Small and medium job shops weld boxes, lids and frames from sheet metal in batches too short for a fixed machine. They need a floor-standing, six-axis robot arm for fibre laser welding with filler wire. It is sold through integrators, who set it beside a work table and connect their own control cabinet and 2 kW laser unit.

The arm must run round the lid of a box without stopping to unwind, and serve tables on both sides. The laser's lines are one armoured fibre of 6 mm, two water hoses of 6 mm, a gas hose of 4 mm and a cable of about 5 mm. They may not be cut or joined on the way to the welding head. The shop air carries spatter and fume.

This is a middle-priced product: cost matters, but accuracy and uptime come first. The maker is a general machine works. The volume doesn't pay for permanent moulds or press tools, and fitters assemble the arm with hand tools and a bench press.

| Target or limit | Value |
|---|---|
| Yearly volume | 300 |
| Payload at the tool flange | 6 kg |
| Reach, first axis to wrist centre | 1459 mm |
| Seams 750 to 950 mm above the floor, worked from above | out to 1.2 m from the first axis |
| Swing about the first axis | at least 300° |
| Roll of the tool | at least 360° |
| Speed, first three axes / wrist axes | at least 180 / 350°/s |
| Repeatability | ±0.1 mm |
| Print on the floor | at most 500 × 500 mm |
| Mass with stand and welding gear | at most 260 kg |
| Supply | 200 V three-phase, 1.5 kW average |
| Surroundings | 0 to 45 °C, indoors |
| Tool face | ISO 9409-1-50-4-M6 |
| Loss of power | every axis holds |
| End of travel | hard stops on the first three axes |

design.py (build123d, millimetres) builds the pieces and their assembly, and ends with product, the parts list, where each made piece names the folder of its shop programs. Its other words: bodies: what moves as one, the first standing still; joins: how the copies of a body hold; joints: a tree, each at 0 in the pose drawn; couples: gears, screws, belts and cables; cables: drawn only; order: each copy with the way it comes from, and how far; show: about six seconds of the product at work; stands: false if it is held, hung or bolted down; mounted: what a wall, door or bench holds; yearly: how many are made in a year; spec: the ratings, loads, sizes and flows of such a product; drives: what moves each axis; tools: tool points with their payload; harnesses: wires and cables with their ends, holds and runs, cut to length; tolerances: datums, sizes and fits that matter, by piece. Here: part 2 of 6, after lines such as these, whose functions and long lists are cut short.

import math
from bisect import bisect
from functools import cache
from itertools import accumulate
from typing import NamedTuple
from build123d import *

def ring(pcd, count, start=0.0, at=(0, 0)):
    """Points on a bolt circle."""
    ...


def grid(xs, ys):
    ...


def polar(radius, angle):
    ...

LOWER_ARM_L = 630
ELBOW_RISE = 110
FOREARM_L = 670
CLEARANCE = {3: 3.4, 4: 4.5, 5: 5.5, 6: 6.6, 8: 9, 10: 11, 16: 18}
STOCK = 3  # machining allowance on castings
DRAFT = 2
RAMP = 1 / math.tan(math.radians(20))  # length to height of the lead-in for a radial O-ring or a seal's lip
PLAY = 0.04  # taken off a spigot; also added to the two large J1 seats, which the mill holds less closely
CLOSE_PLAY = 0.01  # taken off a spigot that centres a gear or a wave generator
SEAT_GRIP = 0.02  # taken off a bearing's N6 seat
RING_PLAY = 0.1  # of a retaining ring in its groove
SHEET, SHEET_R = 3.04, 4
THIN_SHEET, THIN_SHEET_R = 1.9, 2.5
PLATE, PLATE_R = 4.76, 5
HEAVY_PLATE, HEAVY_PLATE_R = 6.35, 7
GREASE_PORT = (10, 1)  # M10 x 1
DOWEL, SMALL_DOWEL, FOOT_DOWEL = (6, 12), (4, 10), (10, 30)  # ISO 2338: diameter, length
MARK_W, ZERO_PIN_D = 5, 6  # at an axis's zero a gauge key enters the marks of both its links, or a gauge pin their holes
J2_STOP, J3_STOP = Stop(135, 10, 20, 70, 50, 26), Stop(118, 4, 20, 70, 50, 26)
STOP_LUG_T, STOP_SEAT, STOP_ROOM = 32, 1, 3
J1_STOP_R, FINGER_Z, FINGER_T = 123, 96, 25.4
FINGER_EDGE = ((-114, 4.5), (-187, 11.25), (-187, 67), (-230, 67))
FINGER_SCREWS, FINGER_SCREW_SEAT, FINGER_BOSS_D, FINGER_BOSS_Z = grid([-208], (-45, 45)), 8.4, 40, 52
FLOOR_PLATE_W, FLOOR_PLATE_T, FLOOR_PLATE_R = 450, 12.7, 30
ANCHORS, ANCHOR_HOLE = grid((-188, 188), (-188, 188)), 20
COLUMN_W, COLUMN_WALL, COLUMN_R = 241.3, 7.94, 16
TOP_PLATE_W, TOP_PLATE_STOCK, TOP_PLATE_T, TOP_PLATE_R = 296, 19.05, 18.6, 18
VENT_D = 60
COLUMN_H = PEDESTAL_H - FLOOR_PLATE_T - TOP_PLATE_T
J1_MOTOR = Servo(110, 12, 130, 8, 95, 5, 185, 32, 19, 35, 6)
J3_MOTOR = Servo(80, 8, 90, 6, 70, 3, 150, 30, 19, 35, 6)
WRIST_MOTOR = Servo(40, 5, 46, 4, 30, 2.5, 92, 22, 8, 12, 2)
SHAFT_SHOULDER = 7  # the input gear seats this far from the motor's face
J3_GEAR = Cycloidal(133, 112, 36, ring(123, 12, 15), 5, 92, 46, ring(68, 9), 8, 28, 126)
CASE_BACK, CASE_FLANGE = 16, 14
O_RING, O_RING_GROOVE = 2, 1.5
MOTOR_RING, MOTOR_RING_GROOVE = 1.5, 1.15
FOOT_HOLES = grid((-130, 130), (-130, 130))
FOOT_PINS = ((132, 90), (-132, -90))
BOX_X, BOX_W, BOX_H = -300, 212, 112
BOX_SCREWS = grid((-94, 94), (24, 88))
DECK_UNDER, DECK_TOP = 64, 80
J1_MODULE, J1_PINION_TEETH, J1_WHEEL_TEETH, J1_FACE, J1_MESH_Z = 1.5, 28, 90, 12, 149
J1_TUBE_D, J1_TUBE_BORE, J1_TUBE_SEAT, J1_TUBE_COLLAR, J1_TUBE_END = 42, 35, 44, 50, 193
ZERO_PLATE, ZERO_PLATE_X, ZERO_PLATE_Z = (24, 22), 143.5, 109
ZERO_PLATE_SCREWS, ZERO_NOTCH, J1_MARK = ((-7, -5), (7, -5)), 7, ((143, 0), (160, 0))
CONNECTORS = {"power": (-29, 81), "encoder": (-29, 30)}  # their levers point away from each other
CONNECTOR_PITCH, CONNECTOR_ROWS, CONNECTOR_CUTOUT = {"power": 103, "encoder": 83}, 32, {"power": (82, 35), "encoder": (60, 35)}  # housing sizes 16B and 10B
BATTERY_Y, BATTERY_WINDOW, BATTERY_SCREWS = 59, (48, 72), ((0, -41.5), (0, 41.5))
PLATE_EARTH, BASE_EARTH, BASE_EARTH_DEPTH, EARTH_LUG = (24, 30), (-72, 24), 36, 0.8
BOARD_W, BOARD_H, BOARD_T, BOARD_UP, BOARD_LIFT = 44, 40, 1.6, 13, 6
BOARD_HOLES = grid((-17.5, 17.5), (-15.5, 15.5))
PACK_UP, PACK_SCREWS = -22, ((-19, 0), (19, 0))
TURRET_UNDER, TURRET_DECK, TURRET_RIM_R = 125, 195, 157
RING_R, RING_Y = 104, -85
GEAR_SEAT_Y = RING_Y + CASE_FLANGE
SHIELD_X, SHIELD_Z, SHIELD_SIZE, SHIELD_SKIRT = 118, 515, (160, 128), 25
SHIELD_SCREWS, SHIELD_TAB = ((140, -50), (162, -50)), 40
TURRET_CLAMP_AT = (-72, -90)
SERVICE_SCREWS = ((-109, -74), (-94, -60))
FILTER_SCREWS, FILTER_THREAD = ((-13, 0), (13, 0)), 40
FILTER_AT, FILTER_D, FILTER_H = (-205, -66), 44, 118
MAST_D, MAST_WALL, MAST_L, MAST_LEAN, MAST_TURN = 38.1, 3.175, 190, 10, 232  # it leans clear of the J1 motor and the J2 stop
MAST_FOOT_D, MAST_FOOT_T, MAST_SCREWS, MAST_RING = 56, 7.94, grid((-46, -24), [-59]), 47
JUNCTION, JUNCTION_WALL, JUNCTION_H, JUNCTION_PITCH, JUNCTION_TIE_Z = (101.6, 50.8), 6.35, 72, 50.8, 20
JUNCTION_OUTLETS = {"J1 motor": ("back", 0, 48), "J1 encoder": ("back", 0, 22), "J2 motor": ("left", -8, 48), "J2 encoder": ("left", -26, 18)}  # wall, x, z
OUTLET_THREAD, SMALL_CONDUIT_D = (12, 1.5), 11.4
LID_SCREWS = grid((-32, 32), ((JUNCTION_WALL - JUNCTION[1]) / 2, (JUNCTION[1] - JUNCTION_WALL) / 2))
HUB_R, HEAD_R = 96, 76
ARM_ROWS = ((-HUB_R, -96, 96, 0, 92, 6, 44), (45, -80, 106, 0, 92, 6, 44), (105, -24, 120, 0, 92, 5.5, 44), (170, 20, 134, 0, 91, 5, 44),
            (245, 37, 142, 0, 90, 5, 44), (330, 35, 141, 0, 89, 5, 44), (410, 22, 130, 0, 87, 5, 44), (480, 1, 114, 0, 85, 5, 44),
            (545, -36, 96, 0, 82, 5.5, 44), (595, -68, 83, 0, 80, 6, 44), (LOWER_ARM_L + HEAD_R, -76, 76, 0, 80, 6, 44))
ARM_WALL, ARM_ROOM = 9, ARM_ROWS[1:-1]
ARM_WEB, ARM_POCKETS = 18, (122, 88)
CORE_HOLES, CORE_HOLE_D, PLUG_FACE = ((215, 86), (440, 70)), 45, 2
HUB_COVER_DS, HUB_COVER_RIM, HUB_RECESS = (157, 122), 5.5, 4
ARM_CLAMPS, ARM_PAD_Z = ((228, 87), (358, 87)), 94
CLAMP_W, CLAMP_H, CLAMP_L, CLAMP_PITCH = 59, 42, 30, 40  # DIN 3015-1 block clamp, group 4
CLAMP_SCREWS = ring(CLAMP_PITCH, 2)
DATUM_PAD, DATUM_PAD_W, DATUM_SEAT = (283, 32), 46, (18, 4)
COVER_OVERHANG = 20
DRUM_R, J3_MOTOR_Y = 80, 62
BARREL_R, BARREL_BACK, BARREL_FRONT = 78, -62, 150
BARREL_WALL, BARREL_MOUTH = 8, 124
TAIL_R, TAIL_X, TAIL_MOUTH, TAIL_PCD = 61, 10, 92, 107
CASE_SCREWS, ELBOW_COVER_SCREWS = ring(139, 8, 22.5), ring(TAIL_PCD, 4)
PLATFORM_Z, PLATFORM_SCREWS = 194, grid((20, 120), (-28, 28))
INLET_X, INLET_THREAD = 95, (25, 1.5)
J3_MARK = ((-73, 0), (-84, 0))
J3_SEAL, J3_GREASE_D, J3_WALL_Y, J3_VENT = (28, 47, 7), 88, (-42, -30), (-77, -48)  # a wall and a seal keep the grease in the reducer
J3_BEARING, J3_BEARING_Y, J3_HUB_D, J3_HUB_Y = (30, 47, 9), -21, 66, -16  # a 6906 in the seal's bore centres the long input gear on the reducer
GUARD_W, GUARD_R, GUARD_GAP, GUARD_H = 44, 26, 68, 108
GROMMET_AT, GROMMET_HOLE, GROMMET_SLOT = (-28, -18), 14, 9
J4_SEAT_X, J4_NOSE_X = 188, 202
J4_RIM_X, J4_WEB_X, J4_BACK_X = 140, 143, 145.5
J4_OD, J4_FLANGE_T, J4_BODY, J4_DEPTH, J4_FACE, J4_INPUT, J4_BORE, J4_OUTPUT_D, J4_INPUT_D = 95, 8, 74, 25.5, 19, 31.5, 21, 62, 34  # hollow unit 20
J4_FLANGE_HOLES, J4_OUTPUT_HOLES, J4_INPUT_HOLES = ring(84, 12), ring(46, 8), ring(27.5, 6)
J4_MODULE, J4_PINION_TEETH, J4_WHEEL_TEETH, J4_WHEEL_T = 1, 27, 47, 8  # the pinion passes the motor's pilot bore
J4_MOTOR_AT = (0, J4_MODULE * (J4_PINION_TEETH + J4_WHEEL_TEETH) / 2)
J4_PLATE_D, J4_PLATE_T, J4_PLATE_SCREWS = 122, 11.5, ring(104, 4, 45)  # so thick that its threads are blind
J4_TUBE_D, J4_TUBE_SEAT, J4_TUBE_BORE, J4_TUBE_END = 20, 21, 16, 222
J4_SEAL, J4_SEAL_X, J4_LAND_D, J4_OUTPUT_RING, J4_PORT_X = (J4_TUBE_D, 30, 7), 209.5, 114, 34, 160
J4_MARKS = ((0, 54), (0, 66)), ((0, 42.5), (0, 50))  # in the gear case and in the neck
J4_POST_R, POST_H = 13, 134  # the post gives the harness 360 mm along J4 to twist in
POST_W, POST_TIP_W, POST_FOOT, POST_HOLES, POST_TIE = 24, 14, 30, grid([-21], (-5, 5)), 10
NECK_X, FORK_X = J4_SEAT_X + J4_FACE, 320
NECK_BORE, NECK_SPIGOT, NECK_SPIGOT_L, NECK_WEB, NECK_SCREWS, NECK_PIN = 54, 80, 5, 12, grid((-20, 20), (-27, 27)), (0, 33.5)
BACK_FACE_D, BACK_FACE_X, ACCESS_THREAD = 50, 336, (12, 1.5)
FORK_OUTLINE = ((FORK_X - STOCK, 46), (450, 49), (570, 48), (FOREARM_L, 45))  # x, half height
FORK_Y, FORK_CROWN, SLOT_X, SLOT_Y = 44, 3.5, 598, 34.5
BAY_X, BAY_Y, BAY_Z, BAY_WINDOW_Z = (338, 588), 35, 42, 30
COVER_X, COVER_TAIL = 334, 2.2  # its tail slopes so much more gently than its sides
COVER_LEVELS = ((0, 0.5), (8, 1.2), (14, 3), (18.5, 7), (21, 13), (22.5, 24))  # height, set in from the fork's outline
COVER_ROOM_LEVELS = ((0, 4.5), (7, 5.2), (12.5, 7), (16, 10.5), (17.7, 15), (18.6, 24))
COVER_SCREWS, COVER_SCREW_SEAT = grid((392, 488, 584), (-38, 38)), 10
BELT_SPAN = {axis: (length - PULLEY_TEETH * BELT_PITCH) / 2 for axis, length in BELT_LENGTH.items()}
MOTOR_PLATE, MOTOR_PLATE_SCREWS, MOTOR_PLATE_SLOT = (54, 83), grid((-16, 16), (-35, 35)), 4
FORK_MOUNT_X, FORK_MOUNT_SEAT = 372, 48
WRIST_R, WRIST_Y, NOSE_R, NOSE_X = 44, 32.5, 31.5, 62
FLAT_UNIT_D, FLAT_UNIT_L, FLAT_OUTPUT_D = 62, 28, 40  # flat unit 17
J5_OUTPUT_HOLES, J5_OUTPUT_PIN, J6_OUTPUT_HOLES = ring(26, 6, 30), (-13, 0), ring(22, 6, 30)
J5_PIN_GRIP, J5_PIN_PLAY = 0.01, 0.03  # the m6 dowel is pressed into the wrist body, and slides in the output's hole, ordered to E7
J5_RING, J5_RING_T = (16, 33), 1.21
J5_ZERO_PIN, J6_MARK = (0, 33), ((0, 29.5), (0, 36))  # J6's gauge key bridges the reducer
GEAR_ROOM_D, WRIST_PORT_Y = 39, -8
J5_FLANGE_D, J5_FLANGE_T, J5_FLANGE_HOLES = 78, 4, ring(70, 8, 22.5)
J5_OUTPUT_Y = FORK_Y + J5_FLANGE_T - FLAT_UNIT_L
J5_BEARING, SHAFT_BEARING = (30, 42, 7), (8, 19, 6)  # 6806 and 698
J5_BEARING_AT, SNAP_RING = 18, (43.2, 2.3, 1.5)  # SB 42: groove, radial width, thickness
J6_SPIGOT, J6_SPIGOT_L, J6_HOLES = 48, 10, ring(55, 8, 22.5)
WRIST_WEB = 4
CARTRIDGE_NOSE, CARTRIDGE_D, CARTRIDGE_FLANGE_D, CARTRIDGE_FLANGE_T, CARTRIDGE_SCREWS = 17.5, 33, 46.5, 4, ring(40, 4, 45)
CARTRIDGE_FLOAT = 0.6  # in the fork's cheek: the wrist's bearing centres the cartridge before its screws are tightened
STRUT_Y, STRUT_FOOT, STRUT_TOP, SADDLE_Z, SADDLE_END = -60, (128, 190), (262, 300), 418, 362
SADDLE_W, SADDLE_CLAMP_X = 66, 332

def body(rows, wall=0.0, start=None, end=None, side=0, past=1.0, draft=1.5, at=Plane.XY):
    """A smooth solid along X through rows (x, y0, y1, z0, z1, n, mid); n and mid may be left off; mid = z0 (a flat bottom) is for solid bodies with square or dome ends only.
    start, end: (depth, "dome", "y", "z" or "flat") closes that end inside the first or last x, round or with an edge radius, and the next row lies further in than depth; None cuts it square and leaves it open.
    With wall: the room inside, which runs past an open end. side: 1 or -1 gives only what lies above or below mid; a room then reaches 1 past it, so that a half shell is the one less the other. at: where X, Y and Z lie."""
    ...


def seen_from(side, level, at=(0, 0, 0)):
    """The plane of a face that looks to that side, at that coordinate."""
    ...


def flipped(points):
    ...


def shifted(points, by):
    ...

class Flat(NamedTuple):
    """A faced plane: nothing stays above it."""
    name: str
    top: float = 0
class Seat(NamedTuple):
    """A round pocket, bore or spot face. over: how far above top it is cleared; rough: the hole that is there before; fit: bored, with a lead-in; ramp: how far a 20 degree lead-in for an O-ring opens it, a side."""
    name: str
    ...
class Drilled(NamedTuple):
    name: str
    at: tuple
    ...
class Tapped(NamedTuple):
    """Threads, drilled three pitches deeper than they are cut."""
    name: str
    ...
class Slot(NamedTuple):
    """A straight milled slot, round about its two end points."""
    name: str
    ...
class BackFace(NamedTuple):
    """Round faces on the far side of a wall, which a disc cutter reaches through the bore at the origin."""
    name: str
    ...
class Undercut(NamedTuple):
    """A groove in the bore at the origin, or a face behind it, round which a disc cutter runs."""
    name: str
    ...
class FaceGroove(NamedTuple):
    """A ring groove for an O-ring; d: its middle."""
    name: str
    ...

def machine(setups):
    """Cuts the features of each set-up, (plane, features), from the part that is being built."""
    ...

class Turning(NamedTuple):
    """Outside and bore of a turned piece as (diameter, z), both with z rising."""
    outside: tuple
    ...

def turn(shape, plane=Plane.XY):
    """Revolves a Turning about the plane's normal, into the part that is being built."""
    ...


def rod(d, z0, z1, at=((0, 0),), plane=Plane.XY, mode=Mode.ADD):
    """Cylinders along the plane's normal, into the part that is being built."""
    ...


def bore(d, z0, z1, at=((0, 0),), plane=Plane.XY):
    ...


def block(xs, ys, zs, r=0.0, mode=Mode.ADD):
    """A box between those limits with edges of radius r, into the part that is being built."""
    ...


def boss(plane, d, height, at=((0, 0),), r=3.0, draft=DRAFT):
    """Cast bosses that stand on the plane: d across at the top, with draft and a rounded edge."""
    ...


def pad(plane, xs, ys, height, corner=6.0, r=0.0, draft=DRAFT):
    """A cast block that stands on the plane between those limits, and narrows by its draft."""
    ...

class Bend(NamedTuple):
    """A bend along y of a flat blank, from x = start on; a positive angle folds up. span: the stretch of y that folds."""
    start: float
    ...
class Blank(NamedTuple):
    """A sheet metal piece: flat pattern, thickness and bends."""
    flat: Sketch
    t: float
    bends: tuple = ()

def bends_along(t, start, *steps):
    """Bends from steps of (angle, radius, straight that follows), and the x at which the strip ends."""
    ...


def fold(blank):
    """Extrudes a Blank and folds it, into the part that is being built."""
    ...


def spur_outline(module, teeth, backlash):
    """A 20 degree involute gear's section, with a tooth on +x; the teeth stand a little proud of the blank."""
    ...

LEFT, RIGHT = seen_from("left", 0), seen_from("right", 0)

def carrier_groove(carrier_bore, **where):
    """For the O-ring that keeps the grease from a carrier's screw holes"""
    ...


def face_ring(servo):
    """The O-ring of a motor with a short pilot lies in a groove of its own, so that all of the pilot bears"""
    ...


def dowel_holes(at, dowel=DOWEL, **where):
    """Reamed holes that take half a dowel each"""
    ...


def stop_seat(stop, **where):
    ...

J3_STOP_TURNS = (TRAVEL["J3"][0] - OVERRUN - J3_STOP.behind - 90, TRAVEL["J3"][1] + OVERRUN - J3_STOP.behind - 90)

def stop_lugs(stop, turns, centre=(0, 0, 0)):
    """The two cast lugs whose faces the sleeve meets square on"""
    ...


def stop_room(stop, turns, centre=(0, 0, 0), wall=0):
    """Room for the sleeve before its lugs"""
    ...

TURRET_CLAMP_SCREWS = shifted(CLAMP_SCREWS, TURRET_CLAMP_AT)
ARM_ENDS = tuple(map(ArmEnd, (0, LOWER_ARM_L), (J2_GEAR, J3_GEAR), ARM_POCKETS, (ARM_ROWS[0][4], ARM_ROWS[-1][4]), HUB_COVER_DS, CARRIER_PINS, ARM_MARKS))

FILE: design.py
ARM_STOPS = (polar(J2_STOP.radius, J2_STOP.behind), *ring(2 * J3_STOP.radius, 1, 180 - J3_STOP.behind, (LOWER_ARM_L, 0)))
STOP_BOSS_D = 2 * J2_STOP.pin
ARM_CLAMP_SCREWS = tuple((x, y + way * CLAMP_PITCH / 2) for x, y in ARM_CLAMPS for way in (-1, 1))
CARRIER_SEAT = 7


@cache
def lower_arm_outside():
    with BuildPart() as arm:
        add(body(ARM_ROWS, start=(HUB_R, "z"), end=(HEAD_R, "z")))
        for x, y in ARM_CLAMPS:
            add(pad(Plane.XY.offset(76), (x - 18, x + 18), (y - 32, y + 32), ARM_PAD_Z + 2 - 76, r=2))
        # datum pad on the front
        for side in ("top", "bottom"):
            add(pad(seen_from(side, ARM_ROWS[0][6], (DATUM_PAD[0], DATUM_PAD[1] + 8, 0)), (-DATUM_PAD_W / 2, DATUM_PAD_W / 2), (-8, 8), DATUM_PAD_W / 2, 3))
        add(boss(seen_from("bottom", ARM_ROWS[0][6]), STOP_BOSS_D - 4, ARM_ROWS[0][6] + 1, flipped(ARM_STOPS), r=1.5))
        for end in ARM_ENDS:
            add(boss(Plane.XY.offset(-1), end.gear.pilot - 4, end.floor - CARRIER_SEAT - STOCK + 1, [(end.x, 0)], draft=3), mode=Mode.SUBTRACT)
            add(boss(seen_from("bottom", 100), end.pocket + 8, 100 - end.floor - ARM_WEB - STOCK, [(end.x, 0)], draft=3), mode=Mode.SUBTRACT)
    return arm.part


@cache
def lower_arm_core():
    """The arm's hollow with its two prints"""
    with BuildPart() as core:
        add(body(ARM_ROOM, ARM_WALL, past=0))
        for end in ARM_ENDS:
            bore(end.gear.pilot + 24, 0, end.height, [(end.x, 0)])
        bore(STOP_BOSS_D, 0, ARM_PAD_Z, ARM_STOPS)
        rod(CORE_HOLE_D - 2 * STOCK, -25, 30, CORE_HOLES)
    return core.part


@cache
def lower_arm_casting():
    return lower_arm_outside() - lower_arm_core()


LOWER_ARM_CUTS = {
    "inner side": (Plane((0, 0, 0), (1, 0, 0), (0, 0, -1)), (
        *(Seat("case room", end.gear.pilot + 6, end.floor - CARRIER_SEAT, over=1, at=((end.x, 0),)) for end in ARM_ENDS),
        *(Seat("carrier seat", end.gear.carrier, CARRIER_SEAT, top=CARRIER_SEAT - end.floor, fit=True, at=((end.x, 0),)) for end in ARM_ENDS),
        *(carrier_groove(end.gear.bore, top=-end.floor, at=((end.x, 0),)) for end in ARM_ENDS),
        *(Slot("zero mark", flipped(shifted(end.mark, (end.x, 0))), MARK_W, 20) for end in ARM_ENDS),
        *(dowel_holes(shifted([end.pin], (end.x, 0)), top=-end.floor) for end in ARM_ENDS),
        *(Drilled("carrier screws", flipped(shifted(end.gear.carrier_holes, (end.x, 0))), CLEARANCE[end.gear.carrier_screw], ARM_WEB + STOCK + 1, top=-end.floor) for end in ARM_ENDS))),
    "plugs and stops": (seen_from("bottom", 0), (
        Seat("plug faces", CORE_HOLE_D + 8, 0, top=-PLUG_FACE, over=STOCK, at=flipped(CORE_HOLES)),
        Seat("plug holes", CORE_HOLE_D, ARM_WALL + 1, top=-PLUG_FACE, rough=CORE_HOLE_D - 2 * STOCK, fit=True, at=flipped(CORE_HOLES)),
        Seat("stop faces", J2_STOP.sleeve + 2, 0, top=-STOP_SEAT, over=STOCK, at=flipped(ARM_STOPS)),
        stop_seat(J2_STOP, top=-STOP_SEAT, at=flipped(ARM_STOPS)))),
    "outer side": (Plane.XY.offset(ARM_PAD_Z), (
        Flat("clamp pads"),
        *(Seat("screw face", end.pocket, 0, top=end.floor + ARM_WEB - ARM_PAD_Z, over=STOCK + 1, at=((end.x, 0),)) for end in ARM_ENDS),
        *(Seat("cover recess", end.cover + 1, HUB_RECESS, top=end.height - ARM_PAD_Z, over=2, rough=end.pocket, at=((end.x, 0),)) for end in ARM_ENDS),
        *(Tapped("cover screws", shifted(end.cover_screws, (end.x, 0)), 4, 10, top=end.height - HUB_RECESS - ARM_PAD_Z) for end in ARM_ENDS),
        Tapped("clamp screws", ARM_CLAMP_SCREWS, 6, 18),
        *(Tapped("grease port", ((end.x, 0),), GREASE_PORT[0], ARM_WEB + 2, top=end.floor + ARM_WEB - ARM_PAD_Z, fine=GREASE_PORT[1]) for end in ARM_ENDS))),
    "front": (seen_from("right", DATUM_PAD[1], (DATUM_PAD[0], 0, ARM_ROWS[0][6])), (Drilled("target seat", ((0, 0),), *DATUM_SEAT, angle=118),)),
}


@cache
def make_lower_arm():
    with BuildPart() as arm:
        add(lower_arm_casting())
        machine(LOWER_ARM_CUTS)
    return arm.part


BARREL = (0, 0, ELBOW_RISE)


@cache
def elbow_housing_outside():
    with BuildPart() as elbow:
        # barrel round J4; its ends are coned, for draft
        with BuildSketch(Plane.XY.offset(ELBOW_RISE)):
            with BuildLine():
                Polyline((BARREL_BACK - STOCK, TAIL_R), (BARREL_BACK - 8, 0), (BARREL_FRONT + 9, 0), (BARREL_FRONT + STOCK, BARREL_R), (TAIL_X, BARREL_R))
                TangentArc((TAIL_X, BARREL_R), (BARREL_BACK - STOCK, TAIL_R), tangent=(-1, 0))
            make_face()
        revolve(axis=Axis(BARREL, (1, 0, 0)))
        # drum round J3, drawn out toward the barrel's front
        for plane, height, taper, way in ((RIGHT, STOCK - RING_Y, DRAFT, 1), (LEFT, J3_MOTOR_Y + STOCK, 14, -1)):
            with BuildPart() as half:
                with BuildSketch(plane):
                    with BuildLine():
                        nose, small = Vector(INLET_X - 6, way * (ELBOW_RISE - 14)), 44
                        along, spread = math.degrees(math.atan2(nose.Y, nose.X)), math.degrees(math.acos((DRUM_R - small) / nose.length))
                        big = CenterArc((0, 0), DRUM_R, along + spread, 360 - 2 * spread)
                        tip = CenterArc(nose, small, along - spread, 2 * spread)
                        Line(big @ 1, tip @ 0)
                        Line(tip @ 1, big @ 0)
                    make_face()
                extrude(amount=height, taper=taper)
                fillet(half.faces().sort_by(Axis(plane.origin, plane.z_dir))[-1].edges(), 10)
        # platform for the feeder
        add(pad(RIGHT, (4, 136), (150, PLATFORM_Z + STOCK + 1), 42, r=4))
        add(pad(LEFT, (4, 136), (-PLATFORM_Z - STOCK - 1, -150), 42, r=4))
        add(stop_room(J3_STOP, J3_STOP_TURNS[:1]), mode=Mode.SUBTRACT)
        add(stop_lugs(J3_STOP, J3_STOP_TURNS))
    return elbow.part


@cache
def elbow_housing_cores():
    """The barrel's hollow and the drum's, each with two prints"""
    room, mouth = 2 * (BARREL_R - BARREL_WALL), BARREL_MOUTH - 2 * STOCK
    with BuildPart() as barrel:
        turn(Turning(((TAIL_MOUTH, BARREL_BACK - 35), (TAIL_MOUTH, BARREL_BACK + 14), (room - 16, BARREL_BACK + 24), (room, TAIL_X - 8), (room, BARREL_FRONT - 30), (mouth, BARREL_FRONT - 18), (mouth, BARREL_FRONT + 35))),
             seen_from("front", 0, BARREL))
        add(stop_room(J3_STOP, J3_STOP_TURNS[:1], wall=BARREL_WALL), mode=Mode.SUBTRACT)
    grease, neck, wet, dry = J3_GREASE_D - 2 * STOCK, J3_SEAL[1] - 2 * STOCK - 1, STOCK - J3_WALL_Y[0], -J3_WALL_Y[1]
    with BuildPart() as drum:
        turn(Turning(((64, -J3_MOTOR_Y - 25), (64, 18 - J3_MOTOR_Y), (104, 22 - J3_MOTOR_Y), (134, 0), (134, dry - 4), (126, dry), (J3_HUB_D + 10, dry), (J3_HUB_D, -J3_HUB_Y), (neck + 14, -J3_HUB_Y), (neck, 7 - J3_HUB_Y),
                      (neck, wet), (grease, wet), (grease, 57), (104, 57), (104, 25 - RING_Y))), RIGHT)
        bore(2 * BARREL_R, -100, 100, plane=seen_from("front", 0, BARREL))
    return barrel.part, drum.part


@cache
def elbow_housing_casting():
    return elbow_housing_outside() - elbow_housing_cores()


J3_VENT_AT = ((-J3_VENT[1], -ELBOW_RISE),)
ELBOW_HOUSING_CUTS = {
    "reducer side": (seen_from("right", RING_Y), (
        Flat("reducer side"),
        Seat("flange room", J3_GEAR.od + 2, CASE_FLANGE, rough=102),
        Seat("reducer seat", J3_GEAR.pilot, CASE_BACK + 1, top=-CASE_FLANGE, rough=102, fit=True, ramp=O_RING / 2),
        Tapped("reducer screws", J3_GEAR.case_holes, 5, 12, top=-CASE_FLANGE),
        Seat("grease room", J3_GREASE_D, J3_WALL_Y[0] - GEAR_SEAT_Y - CASE_BACK - 1, top=-CASE_FLANGE - CASE_BACK - 1, rough=38),
        Seat("input bore", J3_SEAL[1], J3_HUB_Y - J3_WALL_Y[0], top=RING_Y - J3_WALL_Y[0], rough=38, fit=True),
        Slot("zero mark", J3_MARK, MARK_W, 12),
        Tapped("harness inlet", ((INLET_X, ELBOW_RISE),), INLET_THREAD[0], 19, fine=INLET_THREAD[1]))),
    "motor side": (seen_from("left", J3_MOTOR_Y), (
        Seat("motor face", 112, 0, over=STOCK + 1, rough=62),
        FaceGroove("motor seal", face_ring(J3_MOTOR) + MOTOR_RING),
        Seat("motor pilot", J3_MOTOR.pilot, J3_MOTOR.pilot_h + 1, rough=62, fit=True),
        Tapped("motor screws", ring(J3_MOTOR.pcd, 4, 45), 6, 14))),
    "front": (seen_from("front", BARREL_FRONT, BARREL), (
        Flat("front"),
        Seat("gear case seat", BARREL_MOUTH, 23, rough=BARREL_MOUTH - 8, fit=True),
        Tapped("gear case screws", CASE_SCREWS, 5, 12))),
    "back": (seen_from("back", BARREL_BACK, BARREL), (
        Seat("cover face", 2 * TAIL_R + 8, 0, over=8, rough=TAIL_MOUTH - 2),
        Seat("vent face", 18, 0, top=BARREL_BACK - J3_VENT[0], over=3, at=J3_VENT_AT),
        Drilled("grease way", J3_VENT_AT, 9, 2 - J3_VENT[0] - J3_GREASE_D / 2, top=BARREL_BACK - J3_VENT[0]),
        Tapped("grease vent", J3_VENT_AT, GREASE_PORT[0], 11, top=BARREL_BACK - J3_VENT[0], fine=GREASE_PORT[1]),
        Tapped("cover screws", ELBOW_COVER_SCREWS, 5, 11))),
    "platform": (seen_from("top", PLATFORM_Z), (
        Flat("platform"),
        Tapped("bracket screws", PLATFORM_SCREWS, 6, 16))),
}


@cache
def make_elbow_housing():
    with BuildPart() as elbow:
        add(elbow_housing_casting())
        machine(ELBOW_HOUSING_CUTS)
    return elbow.part


def fork_outline(inset, z, back, corner, tail=1.0):
    """The fork seen from its side, set in by inset and lifted to z: square at x = back with round corners, round about J5."""
    flank = Edge.make_spline([(x, half - inset, z) for x, half in FORK_OUTLINE], [(1, 0.04, 0), (1, 0, 0)])
    x0, r, end = back + tail * inset, corner - inset, flank @ 1
    flank = flank.trim((x0 + r - FORK_OUTLINE[0][0]) / (FOREARM_L - FORK_OUTLINE[0][0]), 1)
    heel = Vector(x0, (flank @ 0).Y - r, z)
    upper = [Edge.make_tangent_arc(flank @ 0, -(flank % 0), heel), flank]
    low = lambda p: Vector(p.X, -p.Y, p.Z)
    return Wire([Edge.make_line(low(heel), heel), *upper, Edge.make_three_point_arc(end, (end.X + end.Y, 0, z), low(end)), *(e.mirror(Plane.XZ) for e in upper)])


@cache
def fork_outside():
    side = FORK_Y + STOCK
    half = Solid.make_loft([fork_outline(inset, y, FORK_X - STOCK, 8, 0.6) for y, inset in ((0, -FORK_CROWN), (side / 2, -0.68 * FORK_CROWN), (side, 0.3))])
    with BuildPart() as fork:
        add([LEFT * half, RIGHT * half])
    return fork.part


@cache
def fork_cores():
    """The motor bay with its two windows, and the slot for the wrist."""
    with BuildPart() as bay:
        block(BAY_X, (-BAY_Y, BAY_Y), (-BAY_Z, BAY_Z), 7)
        block((BAY_X[0] + 20, BAY_X[1] - 14), (-70, 70), (-BAY_WINDOW_Z, BAY_WINDOW_Z), 8)
    with BuildPart() as slot:
        block((SLOT_X, FOREARM_L + 80), (-SLOT_Y, SLOT_Y), (-80, 80), 5)
    return bay.part, slot.part


@cache
def fork_casting():
    return fork_outside() - fork_cores()


WRIST_CENTRE = (FOREARM_L, 0, 0)

FORK_CUTS = {
    "left": (seen_from("left", FORK_Y, WRIST_CENTRE), (
        Flat("left face"),
        Seat("reducer seat", FLAT_UNIT_D, FORK_Y - SLOT_Y + 2, fit=True),
        Tapped("cover and motor plate", (*shifted(COVER_SCREWS, (-FOREARM_L, 0)), *shifted(MOTOR_PLATE_SCREWS, (-BELT_SPAN["J5"], 0))), 4, 14),
        Tapped("reducer screws", J5_FLANGE_HOLES, 3, 11))),
    "right": (seen_from("right", -FORK_Y, WRIST_CENTRE), (
        Flat("right face"),
        Seat("cartridge hole", CARTRIDGE_D + CARTRIDGE_FLOAT, FORK_Y - SLOT_Y + 2),
        Drilled("zero pin", (J5_ZERO_PIN,), ZERO_PIN_D, FORK_Y - SLOT_Y + 2, reamed=True),
        Tapped("cover and motor plate", (*shifted(COVER_SCREWS, (-FOREARM_L, 0)), *shifted(MOTOR_PLATE_SCREWS, (-BELT_SPAN["J6"], 0))), 4, 14),
        Tapped("cartridge screws", CARTRIDGE_SCREWS, 3, 11))),
    "neck end": (seen_from("back", FORK_X), (
        Flat("neck face"),
        Seat("neck seat", NECK_SPIGOT, NECK_SPIGOT_L, fit=True),
        Seat("cable way", NECK_BORE, BAY_X[0] + 2 - FORK_X - NECK_SPIGOT_L, top=-NECK_SPIGOT_L),
        BackFace("screw faces", tuple((0.45 * x, 0.45 * y) for x, y in NECK_SCREWS), BACK_FACE_D, 6, top=FORK_X - BACK_FACE_X),
        dowel_holes([NECK_PIN], SMALL_DOWEL, top=-NECK_SPIGOT_L),
        Drilled("neck screws", NECK_SCREWS, CLEARANCE[6], BACK_FACE_X + 1 - FORK_X - NECK_SPIGOT_L, top=-NECK_SPIGOT_L))),
    # a long driver reaches the neck's screws through these
    "slot": (seen_from("front", SLOT_X), (Tapped("access holes", NECK_SCREWS, ACCESS_THREAD[0], SLOT_X - BAY_X[1] + 3, fine=ACCESS_THREAD[1]),)),
    "underside": (seen_from("bottom", -FORK_MOUNT_SEAT, (FORK_MOUNT_X, 0, 0)), (
        Seat("spot face", 9, 0, over=4),
        Drilled("tie mount", ((0, 0),), CLEARANCE[4], FORK_MOUNT_SEAT - BAY_Z + 1))),
}


@cache
def make_fork():
    with BuildPart() as fork:
        add(fork_casting())
        machine(FORK_CUTS)
    return fork.part


COVER_STOCK = 2


@cache
def fork_cover_dome(levels=COVER_LEVELS):
    rim = (-COVER_STOCK, levels[0][1] - 0.06 * COVER_STOCK)
    return Solid.make_loft([fork_outline(inset, z, COVER_X, 36, COVER_TAIL) for z, inset in (rim, *levels[1:])])


@cache
def fork_cover_core():
    """The room for the belt, between the screws' bosses"""
    with BuildPart() as room:
        add(fork_cover_dome(COVER_ROOM_LEVELS))
        for x, y in COVER_SCREWS:
            add(pad(seen_from("bottom", 20), (x - 7.5, x + 7.5), sorted((y - math.copysign(7.5, y), 2 * y)), 24, 7, draft=3), mode=Mode.SUBTRACT)
    return room.part


@cache
def fork_cover_casting():
    return fork_cover_dome() - fork_cover_core()


FORK_COVER_CUTS = {
    "rim": (seen_from("bottom", 0), (Flat("sealing rim"),)),  # bedded on liquid gasket, which isn't drawn
    "outside": (Plane.XY.offset(COVER_SCREW_SEAT), (
        Seat("counterbores", 8.5, 0, over=12, at=COVER_SCREWS),
        Drilled("screw holes", COVER_SCREWS, CLEARANCE[4], COVER_SCREW_SEAT + 0.1))),
}


@cache
def make_fork_cover():
    with BuildPart() as cover:
        add(fork_cover_casting())
        machine(FORK_COVER_CUTS)
    return cover.part


@cache
def wrist_body_casting():
    with BuildPart() as wrist:
        for plane in (LEFT, RIGHT):
            add(boss(plane, 2 * WRIST_R - 3, WRIST_Y + 2, r=4, draft=3))
        turn(Turning(((2 * NOSE_R, 0), (2 * NOSE_R, NOSE_X + 2), (2, NOSE_X + 4))), Plane.YZ)
    return wrist.part


def grease_port(wall):
    """Grease goes in at one port of a pair while the other stands open"""
    return Drilled("grease way", ((0, 0),), 9, wall + 2), Tapped("grease port", ((0, 0),), GREASE_PORT[0], 11, fine=GREASE_PORT[1])


SNAP_RING_AT = J5_BEARING_AT + J5_BEARING[2] + RING_PLAY
WRIST_PORTS = {side: seen_from(side, -WRIST_R, (0, WRIST_PORT_Y, 0)) for side in ("back", "bottom")}
WRIST_BODY_CUTS = {
    "reducer side": (seen_from("left", WRIST_Y), (
        Flat("left face"),
        Seat("reducer room", FLAT_UNIT_D + 2, WRIST_Y - J5_OUTPUT_Y - 3),
        Seat("output seat", FLAT_OUTPUT_D, 3, top=J5_OUTPUT_Y + 3 - WRIST_Y, fit=True),
        Drilled("dowel", (J5_OUTPUT_PIN,), SMALL_DOWEL[0] - J5_PIN_GRIP, WRIST_WEB + 1.5, top=J5_OUTPUT_Y - WRIST_Y, reamed=True),
        Drilled("output screws", J5_OUTPUT_HOLES, CLEARANCE[4], WRIST_WEB + 1, top=J5_OUTPUT_Y - WRIST_Y))),
    "bearing side": (seen_from("right", -WRIST_Y), (
        Flat("right face"),
        Seat("bearing seat", J5_BEARING[1] - SEAT_GRIP, WRIST_Y - J5_BEARING_AT, fit=True),
        Undercut("snap ring groove", J5_BEARING[1], SNAP_RING[0], SNAP_RING[2] + RING_PLAY, top=SNAP_RING_AT + SNAP_RING[2] - WRIST_Y),
        Drilled("zero pin", (J5_ZERO_PIN,), ZERO_PIN_D, 8, reamed=True),
        Seat("gear room", GEAR_ROOM_D, J5_BEARING_AT + J5_OUTPUT_Y - WRIST_WEB, top=J5_BEARING_AT - WRIST_Y))),
    "nose": (seen_from("front", NOSE_X), (
        Flat("nose"),
        Seat("reducer seat", J6_SPIGOT, NOSE_X - FORK_Y, fit=True, ramp=MOTOR_RING / 2),
        Seat("cartridge seat", CARTRIDGE_D, 13, top=FORK_Y - NOSE_X, fit=True),
        Seat("gear way", CARTRIDGE_D - 0.5, 22, top=FORK_Y - NOSE_X - 13),
        Slot("zero mark", J6_MARK, MARK_W, 8),
        Tapped("reducer screws", J6_HOLES, 3, 8),
        Tapped("cartridge screws", CARTRIDGE_SCREWS, 3, 7, top=FORK_Y - NOSE_X))),
    **{f"{side} port": (plane, grease_port(WRIST_R - GEAR_ROOM_D / 2)) for side, plane in WRIST_PORTS.items()},
}


@cache
def make_wrist_body():
    with BuildPart() as wrist:
        add(wrist_body_casting())
        machine(WRIST_BODY_CUTS)
    return wrist.part


# ======== Pedestal

@cache
def floor_plate_blank():
    with BuildSketch() as flat:
        RectangleRounded(FLOOR_PLATE_W, FLOOR_PLATE_W, FLOOR_PLATE_R)
        with Locations(*ANCHORS):
            Circle(ANCHOR_HOLE / 2, mode=Mode.SUBTRACT)
        Circle(VENT_D / 2, mode=Mode.SUBTRACT)
    return Blank(flat.sketch, FLOOR_PLATE_T)


def make_floor_plate():
    with BuildPart() as plate:
        fold(floor_plate_blank())
    return plate.part


def make_column():
    with BuildPart() as column:
        with BuildSketch():
            RectangleRounded(COLUMN_W, COLUMN_W, COLUMN_R)
            RectangleRounded(COLUMN_W - 2 * COLUMN_WALL, COLUMN_W - 2 * COLUMN_WALL, COLUMN_R - COLUMN_WALL, mode=Mode.SUBTRACT)
        extrude(amount=COLUMN_H)
    return column.part


@cache
def top_plate_blank():
    with BuildSketch() as flat:
        RectangleRounded(TOP_PLATE_W, TOP_PLATE_W, TOP_PLATE_R)
    return Blank(flat.sketch, TOP_PLATE_STOCK)


TOP_PLATE_CUTS = {"seat": (seen_from("top", TOP_PLATE_T), (Flat("seat"),)), "holes": (seen_from("top", TOP_PLATE_T), (
    Drilled("dowels", FOOT_PINS, FOOT_DOWEL[0], TOP_PLATE_T + 2, reamed=True),
    Tapped("foot bolts", FOOT_HOLES, 16, TOP_PLATE_T + 4)))}


def make_top_plate():
    with BuildPart() as plate:
        fold(top_plate_blank())
        machine(TOP_PLATE_CUTS)
    return plate.part


# ======== Sheet metal

def connector_screws(name):
    return grid((-CONNECTOR_PITCH[name] / 2, CONNECTOR_PITCH[name] / 2), (-CONNECTOR_ROWS / 2, CONNECTOR_ROWS / 2))


BATTERY_AT = (BATTERY_Y, BOX_H / 2)
CONNECTOR_PLATE_CUTS = {"face": (seen_from("top", PLATE), (
    Tapped("connectors", tuple(p for name, at in CONNECTORS.items() for p in shifted(connector_screws(name), at)), 4, PLATE + 2),
    Tapped("battery plate", shifted(BATTERY_SCREWS, BATTERY_AT), 4, PLATE + 2),
    Tapped("earth", (PLATE_EARTH,), 5, PLATE + 2)))}


@cache
def connector_plate_blank():
    with BuildSketch() as flat:
        with Locations((0, BOX_H / 2)):
            RectangleRounded(BOX_W - 6, BOX_H - 6, 8)
        for name, at in CONNECTORS.items():
            with Locations(at):
                RectangleRounded(*CONNECTOR_CUTOUT[name], 2, mode=Mode.SUBTRACT)
        with Locations(BATTERY_AT):
            RectangleRounded(*BATTERY_WINDOW, 2, mode=Mode.SUBTRACT)
        with Locations(*BOX_SCREWS):
            Circle(CLEARANCE[5] / 2, mode=Mode.SUBTRACT)
    return Blank(flat.sketch, PLATE)


def make_connector_plate():
    with BuildPart() as plate:
        fold(connector_plate_blank())
        machine(CONNECTOR_PLATE_CUTS)
    return plate.part


BATTERY_PLATE_CUTS = {"face": (seen_from("top", SHEET), (Tapped("board and pack", (*shifted(BOARD_HOLES, (0, BOARD_UP)), *shifted(PACK_SCREWS, (0, PACK_UP))), 3, SHEET + 2),))}


@cache
def battery_plate_blank():
    with BuildSketch() as flat:
        RectangleRounded(BATTERY_WINDOW[0] + 10, BATTERY_WINDOW[1] + 26, 6)
        with Locations(*BATTERY_SCREWS):
            Circle(CLEARANCE[4] / 2, mode=Mode.SUBTRACT)
    return Blank(flat.sketch, SHEET)


def make_battery_plate():
    with BuildPart() as plate:
        fold(battery_plate_blank())
        machine(BATTERY_PLATE_CUTS)
    return plate.part


def make_battery_board():
    with BuildPart() as board:
        with BuildSketch():
            Rectangle(BOARD_W, BOARD_H)
            with Locations(*BOARD_HOLES):
                Circle(1.6, mode=Mode.SUBTRACT)
        extrude(amount=BOARD_T)
    return board.part


@cache
def service_plate_blank():
    with BuildSketch() as flat:
        with Locations(TURRET_CLAMP_AT):
            RectangleRounded(CLAMP_W, CLAMP_L + 2, 5)
        with Locations(FILTER_AT):
            Circle(FILTER_D / 2)
        Polygon((FILTER_AT[0], FILTER_AT[1] - 18), (TURRET_CLAMP_AT[0] - 18, TURRET_CLAMP_AT[1] - 13), (TURRET_CLAMP_AT[0] + 10, TURRET_CLAMP_AT[1] + 13),
                (SERVICE_SCREWS[1][0] + 6, FILTER_AT[1] + 18), (FILTER_AT[0], FILTER_AT[1] + 18), align=None)
        with Locations(*TURRET_CLAMP_SCREWS, *SERVICE_SCREWS):
            Circle(CLEARANCE[6] / 2, mode=Mode.SUBTRACT)
        with Locations(*shifted(FILTER_SCREWS, FILTER_AT)):
            Circle(CLEARANCE[4] / 2, mode=Mode.SUBTRACT)
    return Blank(flat.sketch, HEAVY_PLATE)


def make_service_plate():
    with BuildPart() as plate:
        fold(service_plate_blank())
    return plate.part


@cache
def clamp_plate_blank():
    with BuildSketch() as flat:
        RectangleRounded(CLAMP_W, CLAMP_L, 5)
        with Locations(*CLAMP_SCREWS):
            Circle(CLEARANCE[6] / 2, mode=Mode.SUBTRACT)
    return Blank(flat.sketch, SHEET)


@cache
def make_clamp_plate():
    with BuildPart() as plate:
        fold(clamp_plate_blank())
    return plate.part


@cache
def zero_plate_blank():
    with BuildSketch() as flat:
        RectangleRounded(*ZERO_PLATE, 2)
        with Locations((0, ZERO_PLATE[1] / 2)):
            RectangleRounded(MARK_W, 2 * ZERO_NOTCH, 0.5, mode=Mode.SUBTRACT)
        with Locations(*ZERO_PLATE_SCREWS):
            Circle(CLEARANCE[3] / 2, mode=Mode.SUBTRACT)
    return Blank(flat.sketch, SHEET)


def make_zero_plate():
    with BuildPart() as plate:
        fold(zero_plate_blank())
    return plate.part


@cache
def tie_post_blank():
    knee = PLATE_R + PLATE
    bends, end = bends_along(PLATE, -knee, (90, PLATE_R, POST_H - knee))
    with BuildSketch() as flat:
        edge = ((-POST_FOOT, -POST_W / 2), (20, -POST_W / 2), (end - 20, -POST_TIP_W / 2), (end, -POST_TIP_W / 2))
        Polygon(*edge, *flipped(edge)[::-1], align=None)
        fillet(flat.vertices(), 3)
        with Locations(*POST_HOLES):
            Circle(CLEARANCE[4] / 2, mode=Mode.SUBTRACT)
        # notches keep the tie from sliding
        with Locations(*grid([end - POST_TIE], (-POST_TIP_W / 2 - 1, POST_TIP_W / 2 + 1))):
            Circle(3, mode=Mode.SUBTRACT)
    return Blank(flat.sketch, PLATE, bends)


def make_tie_post():
    with BuildPart() as post:
        fold(tie_post_blank())
    return post.part


@cache
def spatter_shield_blank():
    knee, y = PLATE_R + PLATE, SHIELD_SCREWS[0][1]
    bend = Bend(-knee, 90, PLATE_R, (y - 12, y + SHIELD_TAB + 2))
    foot = lambda x: bend.start + bend.allowance(PLATE) + x - SHIELD_X - knee
    top, far, toe = SHIELD_SKIRT - SHIELD_SIZE[1], y + SHIELD_SIZE[0], foot(SHIELD_SCREWS[1][0]) + 9
    with BuildSketch() as flat:
        Polygon((top, y - 10), (toe, y - 10), (toe, y + SHIELD_TAB), (-knee - 5, y + SHIELD_TAB), (-knee - 5, y + SHIELD_TAB + 10), (SHIELD_SKIRT, y + SHIELD_TAB + 10), (SHIELD_SKIRT, far), (top, far), align=None)
        fillet(flat.vertices(), 3)
        with Locations(*[(foot(x), y) for x, y in SHIELD_SCREWS]):
            Circle(CLEARANCE[5] / 2, mode=Mode.SUBTRACT)
    return Blank(flat.sketch, PLATE, (bend,))


def make_spatter_shield():
    with BuildPart() as shield:
        fold(spatter_shield_blank())
    return shield.part


LOAD_RINGS = {**{axis: (2 * math.hypot(*end.gear.carrier_holes[0]) - 2.5 * end.gear.carrier_screw, end.pocket - 1, PLATE, end.gear.carrier_holes, end.gear.carrier_screw)
                 for axis, end in zip(("J2", "J3"), ARM_ENDS)}, "J5": (*J5_RING, J5_RING_T, J5_OUTPUT_HOLES, 4)}


@cache
def load_ring_blank(axis):
    inner, outer, t, holes, screw = LOAD_RINGS[axis]
    with BuildSketch() as flat:
        Circle(outer / 2)
        Circle(inner / 2, mode=Mode.SUBTRACT)
        with Locations(*holes):
            Circle(CLEARANCE[screw] / 2, mode=Mode.SUBTRACT)
    return Blank(flat.sketch, t)


def make_load_ring(axis):
    """Spreads the preload of a reducer's output screws over the aluminium"""
    with BuildPart() as load_ring:
        fold(load_ring_blank(axis))
    return load_ring.part


@cache
def hub_cover_blank(end):
    with BuildSketch() as flat:
        Circle(end.cover / 2)
        with Locations(*end.cover_screws):
            Circle(CLEARANCE[4] / 2, mode=Mode.SUBTRACT)
    return Blank(flat.sketch, SHEET)


def make_hub_cover(end):
    with BuildPart() as cover:
        fold(hub_cover_blank(end))
    return cover.part


COVER_LEG, COVER_GAP = CLAMP_H - THIN_SHEET_R - 1, CLAMP_W + 8


@cache
def harness_cover_blank():
    """A channel; the blank starts at the rim of one leg."""
    bends, end = bends_along(THIN_SHEET, COVER_LEG, (90, THIN_SHEET_R, COVER_GAP - 2 * THIN_SHEET_R), (90, THIN_SHEET_R, COVER_LEG))
    pitch = ARM_CLAMPS[1][0] - ARM_CLAMPS[0][0]
    with BuildSketch() as flat:
        with Locations((end / 2, 0)):
            RectangleRounded(end, pitch + 2 * COVER_OVERHANG, 12)
            with GridLocations(CLAMP_PITCH, pitch, 2, 2):
                Circle(CLEARANCE[6] / 2 + 0.2, mode=Mode.SUBTRACT)
    return Blank(flat.sketch, THIN_SHEET, bends)


def make_harness_cover():
    with BuildPart() as cover:
        fold(harness_cover_blank())
    return cover.part


@cache
def elbow_cover_blank():
    with BuildSketch() as flat:
        Circle(TAIL_R)
        with Locations(*ELBOW_COVER_SCREWS):
            Circle(CLEARANCE[5] / 2, mode=Mode.SUBTRACT)
        with Locations(GROMMET_AT):
            Circle(GROMMET_HOLE / 2, mode=Mode.SUBTRACT)
            # the J3 lead slips in from the rim
            Rectangle(TAIL_R, GROMMET_SLOT, align=(Align.MAX, Align.CENTER), mode=Mode.SUBTRACT)
    return Blank(flat.sketch, SHEET)


def make_elbow_cover():
    with BuildPart() as cover:
        fold(elbow_cover_blank())
    return cover.part


@cache
def cable_guard_blank():
    """A hoop on two feet."""
    toe, leg = -TAIL_PCD / 2 - 9, GUARD_H - GUARD_R - SHEET_R - 2 * SHEET
    start = -GUARD_GAP / 2 - SHEET - SHEET_R
    bends, end = bends_along(SHEET, start, (90, SHEET_R, leg), (-90, GUARD_R, GUARD_GAP - 2 * GUARD_R), (-90, GUARD_R, leg), (90, SHEET_R, start - toe))
    with BuildSketch() as flat:
        with Locations(((toe + end) / 2, 0)):
            RectangleRounded(end - toe, GUARD_W, 6)
        with Locations((toe + 9, 0), (end - 9, 0)):
            Circle(3, mode=Mode.SUBTRACT)
    return Blank(flat.sketch, SHEET, bends)


def make_cable_guard():
    with BuildPart() as guard:
        fold(cable_guard_blank())
    return guard.part


@cache
def feeder_bracket_blank():
    """Foot plate, slanting strut and saddle in one; x runs to the robot's right, y forward."""
    knee = HEAVY_PLATE_R + HEAVY_PLATE
    (up, out), end = bends_along(HEAVY_PLATE, -STRUT_Y - knee, (90, HEAVY_PLATE_R, SADDLE_Z - PLATFORM_Z - 2 * knee), (-90, HEAVY_PLATE_R, SADDLE_W))
    low, high, saddle = up.start + 24, out.start - 14, end - SADDLE_W + 6
    with BuildSketch() as flat:
        Polygon((-40, 6), (40, 6), (40, STRUT_FOOT[0]), (low, STRUT_FOOT[0]), (high, STRUT_TOP[0]), (end, STRUT_TOP[0]), (end, SADDLE_END), (saddle, SADDLE_END),
                (saddle, STRUT_TOP[1]), (high, STRUT_TOP[1]), (low, STRUT_FOOT[1]), (-40, STRUT_FOOT[1]), align=None)
        fillet(flat.vertices(), 4)
        with Locations(*[(-y, x) for x, y in PLATFORM_SCREWS], *[(end - CLAMP_W / 2 + way * CLAMP_PITCH / 2, SADDLE_CLAMP_X) for way in (-1, 1)]):
            Circle(CLEARANCE[6] / 2, mode=Mode.SUBTRACT)
    return Blank(flat.sketch, HEAVY_PLATE, (up, out))


def make_feeder_bracket():
    with BuildPart() as bracket:
        fold(feeder_bracket_blank())
    return bracket.part


def motor_screws(servo, at=(0, 0), turn=0.0):
    return ring(servo.pcd, 4 if servo.large else 2, turn + 45, at)


MOTOR_PLATE_CUTS = {"face": (seen_from("top", PLATE), (
    Seat("motor pilot", WRIST_MOTOR.pilot, PLATE + 0.5, rough=WRIST_MOTOR.pilot - 4, fit=True),
    Tapped("motor screws", motor_screws(WRIST_MOTOR), 4, PLATE + 1.5)))}


@cache
def motor_plate_blank():
    with BuildSketch() as flat:
        RectangleRounded(*MOTOR_PLATE, 4)
        Circle(WRIST_MOTOR.pilot / 2 - 1.5, mode=Mode.SUBTRACT)
        # slots tension the belt
        with Locations(*MOTOR_PLATE_SCREWS):
            SlotCenterToCenter(MOTOR_PLATE_SLOT, CLEARANCE[4], mode=Mode.SUBTRACT)
    return Blank(flat.sketch, PLATE)


@cache
def make_motor_plate():
    with BuildPart() as plate:
        fold(motor_plate_blank())
        machine(MOTOR_PLATE_CUTS)
    return plate.part


# ======== Harness mast: foot, tube, floor and box are one MIG weldment, earthed by the foot's bare underside

MAST_BORE = MAST_D - 2 * MAST_WALL


@cache
def mast_foot_blank():
    (left, y), (right, _) = MAST_SCREWS
    with BuildSketch() as flat:
        Polygon((left - 10, y - 10), (right + 10, y - 10), (right + 10, -30), (0, 0), (-20, 0), (left - 10, y + 10), align=None)
        fillet(flat.vertices(), 8)
        Circle(MAST_FOOT_D / 2)
        Circle(MAST_BORE / 2, mode=Mode.SUBTRACT)
        with Locations(*MAST_SCREWS):
            Circle(CLEARANCE[6] / 2, mode=Mode.SUBTRACT)
    return Blank(flat.sketch, MAST_FOOT_T)


def make_mast_foot():
    with BuildPart() as foot:
        fold(mast_foot_blank())
    return foot.part


def make_mast_tube():
    with BuildPart() as tube:
        rod(MAST_D, -MAST_D, MAST_L + MAST_D)
        bore(MAST_BORE, -MAST_D, MAST_L + MAST_D)
        for z, keep in ((0, Keep.TOP), (MAST_L, Keep.BOTTOM)):
            split(bisect_by=Plane(Pos(0, 0, z) * Rot(0, -MAST_LEAN, 0)), keep=keep)
    return tube.part


@cache
def junction_outline(inset=0.0):
    with BuildSketch(mode=Mode.PRIVATE) as outline:
        RectangleRounded(JUNCTION[0] - 2 * inset, JUNCTION[1] - 2 * inset, 2 * JUNCTION_WALL - inset)
    return outline.sketch


JUNCTION_FLOOR_CUTS = {"face": (seen_from("top", PLATE), (Tapped("conduit fitting", ((-JUNCTION_PITCH / 2, 0),), INLET_THREAD[0], PLATE + 4, fine=INLET_THREAD[1]),))}


@cache
def junction_floor_blank():
    with BuildSketch() as flat:
        add(junction_outline())
        with Locations((JUNCTION_PITCH / 2, 0)):
            Circle(MAST_BORE / 2, mode=Mode.SUBTRACT)
        with Locations((-JUNCTION_PITCH / 2, 0)):
            Circle(INLET_THREAD[0] / 2 - 3, mode=Mode.SUBTRACT)
    return Blank(flat.sketch, PLATE)


def make_junction_floor():
    with BuildPart() as floor:
        fold(junction_floor_blank())
        machine(JUNCTION_FLOOR_CUTS)
    return floor.part


OUTLET_SEATS = {name: seen_from(side, {"back": -JUNCTION[0] / 2, "left": JUNCTION[1] / 2}[side], (x, 0, z)) for name, (side, x, z) in JUNCTION_OUTLETS.items()}
JUNCTION_BOX_CUTS = {
    **{name: (plane, (Tapped("outlet", ((0, 0),), OUTLET_THREAD[0], JUNCTION_WALL + 4, fine=OUTLET_THREAD[1]),)) for name, plane in OUTLET_SEATS.items()},
    "front": (seen_from("front", JUNCTION[0] / 2), (Drilled("tie mount", ((0, JUNCTION_TIE_Z),), CLEARANCE[4], JUNCTION_WALL + 1),)),
    "rim": (seen_from("top", JUNCTION_H), (Tapped("lid screws", LID_SCREWS, 3, 8),)),
}


def make_junction_box():
    with BuildPart() as box:
        with BuildSketch():
            add(junction_outline())
            add(junction_outline(JUNCTION_WALL), mode=Mode.SUBTRACT)
        extrude(amount=JUNCTION_H)
        machine(JUNCTION_BOX_CUTS)
    return box.part


@cache
def junction_lid_blank():
    with BuildSketch() as flat:
        add(junction_outline(-2))
        with Locations(*LID_SCREWS):
            Circle(CLEARANCE[3] / 2, mode=Mode.SUBTRACT)
    return Blank(flat.sketch, SHEET)


def make_junction_lid():
    """It is bedded on liquid gasket, which isn't drawn"""
    with BuildPart() as lid:
        fold(junction_lid_blank())
    return lid.part


# ======== Turned and milled pieces

PRESS, PIN_PRESS = 0.05, 0.035  # interference of the cable tubes, and of the stop pins (s6)
J1_CABLE_TUBE = Turning(((J1_TUBE_COLLAR, DECK_UNDER - 4), (J1_TUBE_COLLAR, DECK_UNDER), (J1_TUBE_SEAT + PRESS, DECK_UNDER), (J1_TUBE_SEAT + PRESS, DECK_TOP),
                         (J1_TUBE_D - PLAY, DECK_TOP + 2), (J1_TUBE_D - PLAY, J1_TUBE_END - 3), (J1_TUBE_D - 2, J1_TUBE_END)),
                        ((J1_TUBE_BORE, DECK_UNDER - 4), (J1_TUBE_BORE, J1_TUBE_END)), edge=1)


def make_j1_cable_tube():
    with BuildPart() as tube:
        turn(J1_CABLE_TUBE)
    return tube.part


def stop_pin(stop):
    return Turning(((stop.pin + PIN_PRESS, stop.out - stop.length), (stop.pin + PIN_PRESS, stop.out)), edge=1)


@cache
def make_stop_pin(stop):
    with BuildPart() as pin:
        turn(stop_pin(stop))
    return pin.part


STOP_FINGER_CUTS = {"face": (seen_from("top", FINGER_T), (
    Seat("counterbores", 26, FINGER_T - FINGER_SCREW_SEAT, at=FINGER_SCREWS),
    Drilled("screw holes", FINGER_SCREWS, CLEARANCE[16], FINGER_SCREW_SEAT + 1, top=FINGER_SCREW_SEAT - FINGER_T)))}


@cache
def stop_finger_outline():
    with BuildSketch() as outline:
        Polygon(*FINGER_EDGE, *flipped(FINGER_EDGE)[::-1], align=None)
        fillet(outline.vertices().sort_by(Axis.X)[:-2], 8)
        fillet(outline.vertices().sort_by(Axis.X)[-2:], 2)
    return outline.sketch


def make_j1_stop_finger():
    with BuildPart() as finger:
        extrude(stop_finger_outline(), FINGER_T, (0, 0, 1))
        machine(STOP_FINGER_CUTS)
    return finger.part


class Teeth(NamedTuple):
    module: float
    count: int
    z0: float
    z1: float
    backlash: float = 0.05

    @property
    def tip(self):
        return self.module * (self.count + 2)


def hob(teeth):
    """Cuts the tooth gaps from the part that is being built."""
    gaps = Face(Wire.make_circle(teeth.tip / 2 + 1), [spur_outline(teeth.module, teeth.count, teeth.backlash).outer_wire()])
    extrude(Pos(0, 0, teeth.z0) * gaps, teeth.z1 - teeth.z0, (0, 0, 1), mode=Mode.SUBTRACT)


J1_PINION_GEAR = Teeth(J1_MODULE, J1_PINION_TEETH, 0, J1_FACE)
J1_PINION_L, J1_PINION_RECESS, KEYWAY_R = TURRET_DECK - SHAFT_SHOULDER - J1_MESH_Z, 10, 12.3  # keyway to DIN 6885
J1_PINION = Turning(((J1_PINION_GEAR.tip, 0), (J1_PINION_GEAR.tip, J1_FACE), (36, J1_FACE), (36, J1_PINION_L)),
                    ((27, 0), (27, J1_PINION_RECESS), (J1_MOTOR.shaft, J1_PINION_RECESS), (J1_MOTOR.shaft, J1_PINION_L)))


def make_j1_pinion():
    with BuildPart() as pinion:
        turn(J1_PINION)
        hob(J1_PINION_GEAR)
        block((0, KEYWAY_R), (-J1_MOTOR.key / 2, J1_MOTOR.key / 2), (J1_PINION_RECESS, J1_PINION_L), mode=Mode.SUBTRACT)
    return pinion.part


CASE_SCREW_SEAT = BARREL_FRONT + 10
J4_GROOVE_D = J4_LAND_D + 3 * MOTOR_RING

J4_GEAR_CASE = Turning(((BARREL_MOUTH - 2 * PLAY, J4_RIM_X), (BARREL_MOUTH - 2 * PLAY, BARREL_FRONT), (2 * BARREL_R, BARREL_FRONT), (2 * BARREL_R, 170), (114, J4_NOSE_X)),
                       ((J4_GROOVE_D, J4_RIM_X), (J4_GROOVE_D, J4_BACK_X), (J4_BODY, J4_BACK_X), (J4_BODY, J4_SEAT_X - RAMP * O_RING / 2), (J4_BODY + O_RING, J4_SEAT_X),
                        (J4_OD + 2, J4_SEAT_X), (J4_OD + 2, J4_NOSE_X)), edge=0.3)
J4_PORTS = {side: seen_from(side, way * BARREL_R, (0, 0, J4_PORT_X)) for side, way in (("front", 1), ("back", -1))}
J4_GEAR_CASE_CUTS = {
    "front": (seen_from("top", J4_SEAT_X), (
        Seat("counterbores", 11.5, 0, top=CASE_SCREW_SEAT - J4_SEAT_X, over=34, at=CASE_SCREWS),
        Drilled("case screws", CASE_SCREWS, CLEARANCE[5], CASE_SCREW_SEAT - BARREL_FRONT + 0.5, top=CASE_SCREW_SEAT - J4_SEAT_X),
        Slot("zero mark", J4_MARKS[0], MARK_W, 6, top=J4_NOSE_X - J4_SEAT_X),
        Tapped("reducer screws", J4_FLANGE_HOLES, 3, 9))),
    "back": (seen_from("bottom", J4_BACK_X), (
        Seat("pinion room", 36, 13.5, at=flipped([J4_MOTOR_AT])),
        Tapped("motor flange", J4_PLATE_SCREWS, 4, 10))),
}
J4_PORT_CUTS = {side: (plane, grease_port(BARREL_R - J4_BODY / 2)) for side, plane in J4_PORTS.items()}


def make_j4_gear_case():
    with BuildPart() as case:
        turn(J4_GEAR_CASE)
        machine(J4_GEAR_CASE_CUTS)
        machine(J4_PORT_CUTS)
    return case.part


J4_MOTOR_X, J4_MOTOR_TURN = J4_BACK_X - J4_PLATE_T, 90
J4_MOTOR_FLANGE = Turning(((J4_PLATE_D, J4_MOTOR_X), (J4_PLATE_D, J4_RIM_X - 0.5), (J4_GROOVE_D - 0.5, J4_RIM_X - 0.5), (J4_GROOVE_D - 0.5, J4_BACK_X - MOTOR_RING_GROOVE),
                           (J4_LAND_D, J4_BACK_X - MOTOR_RING_GROOVE), (J4_LAND_D, J4_BACK_X), (J4_BODY - CLOSE_PLAY, J4_BACK_X), (J4_BODY - CLOSE_PLAY, J4_BACK_X + 2)),
                          ((J4_TUBE_SEAT, J4_MOTOR_X), (J4_TUBE_SEAT, J4_WEB_X), (J4_INPUT_D + 6, J4_WEB_X), (J4_INPUT_D + 6, J4_BACK_X + 2)), edge=0.3)
J4_POST_SCREWS = tuple((y, x - J4_POST_R) for x, y in POST_HOLES)
J4_MOTOR_FLANGE_CUTS = {"motor side": (seen_from("bottom", J4_MOTOR_X), (
    FaceGroove("motor seal", face_ring(WRIST_MOTOR) + MOTOR_RING, at=flipped([J4_MOTOR_AT])),
    Seat("motor pilot", WRIST_MOTOR.pilot, J4_PLATE_T + 2.5, fit=True, at=flipped([J4_MOTOR_AT])),
    Drilled("screw holes", J4_PLATE_SCREWS, CLEARANCE[4], J4_PLATE_T + 0.5),
    Tapped("motor and tie post", flipped((*motor_screws(WRIST_MOTOR, J4_MOTOR_AT, J4_MOTOR_TURN), *J4_POST_SCREWS)), 4, 6.5)))}


def make_j4_motor_flange():
    with BuildPart() as flange:
        turn(J4_MOTOR_FLANGE)
        machine(J4_MOTOR_FLANGE_CUTS)
    return flange.part


J4_WHEEL_X = J4_SEAT_X - J4_INPUT
J4_WHEEL_GEAR = Teeth(J4_MODULE, J4_WHEEL_TEETH, J4_WHEEL_X - J4_WHEEL_T, J4_WHEEL_X + 2)
J4_WHEEL = Turning(((J4_WHEEL_GEAR.tip, J4_WHEEL_GEAR.z0), (J4_WHEEL_GEAR.tip, J4_WHEEL_GEAR.z1)),
                   ((J4_BORE, J4_WHEEL_GEAR.z0), (J4_BORE, J4_WHEEL_X), (J4_INPUT_D, J4_WHEEL_X), (J4_INPUT_D, J4_WHEEL_GEAR.z1)), edge=0.3)
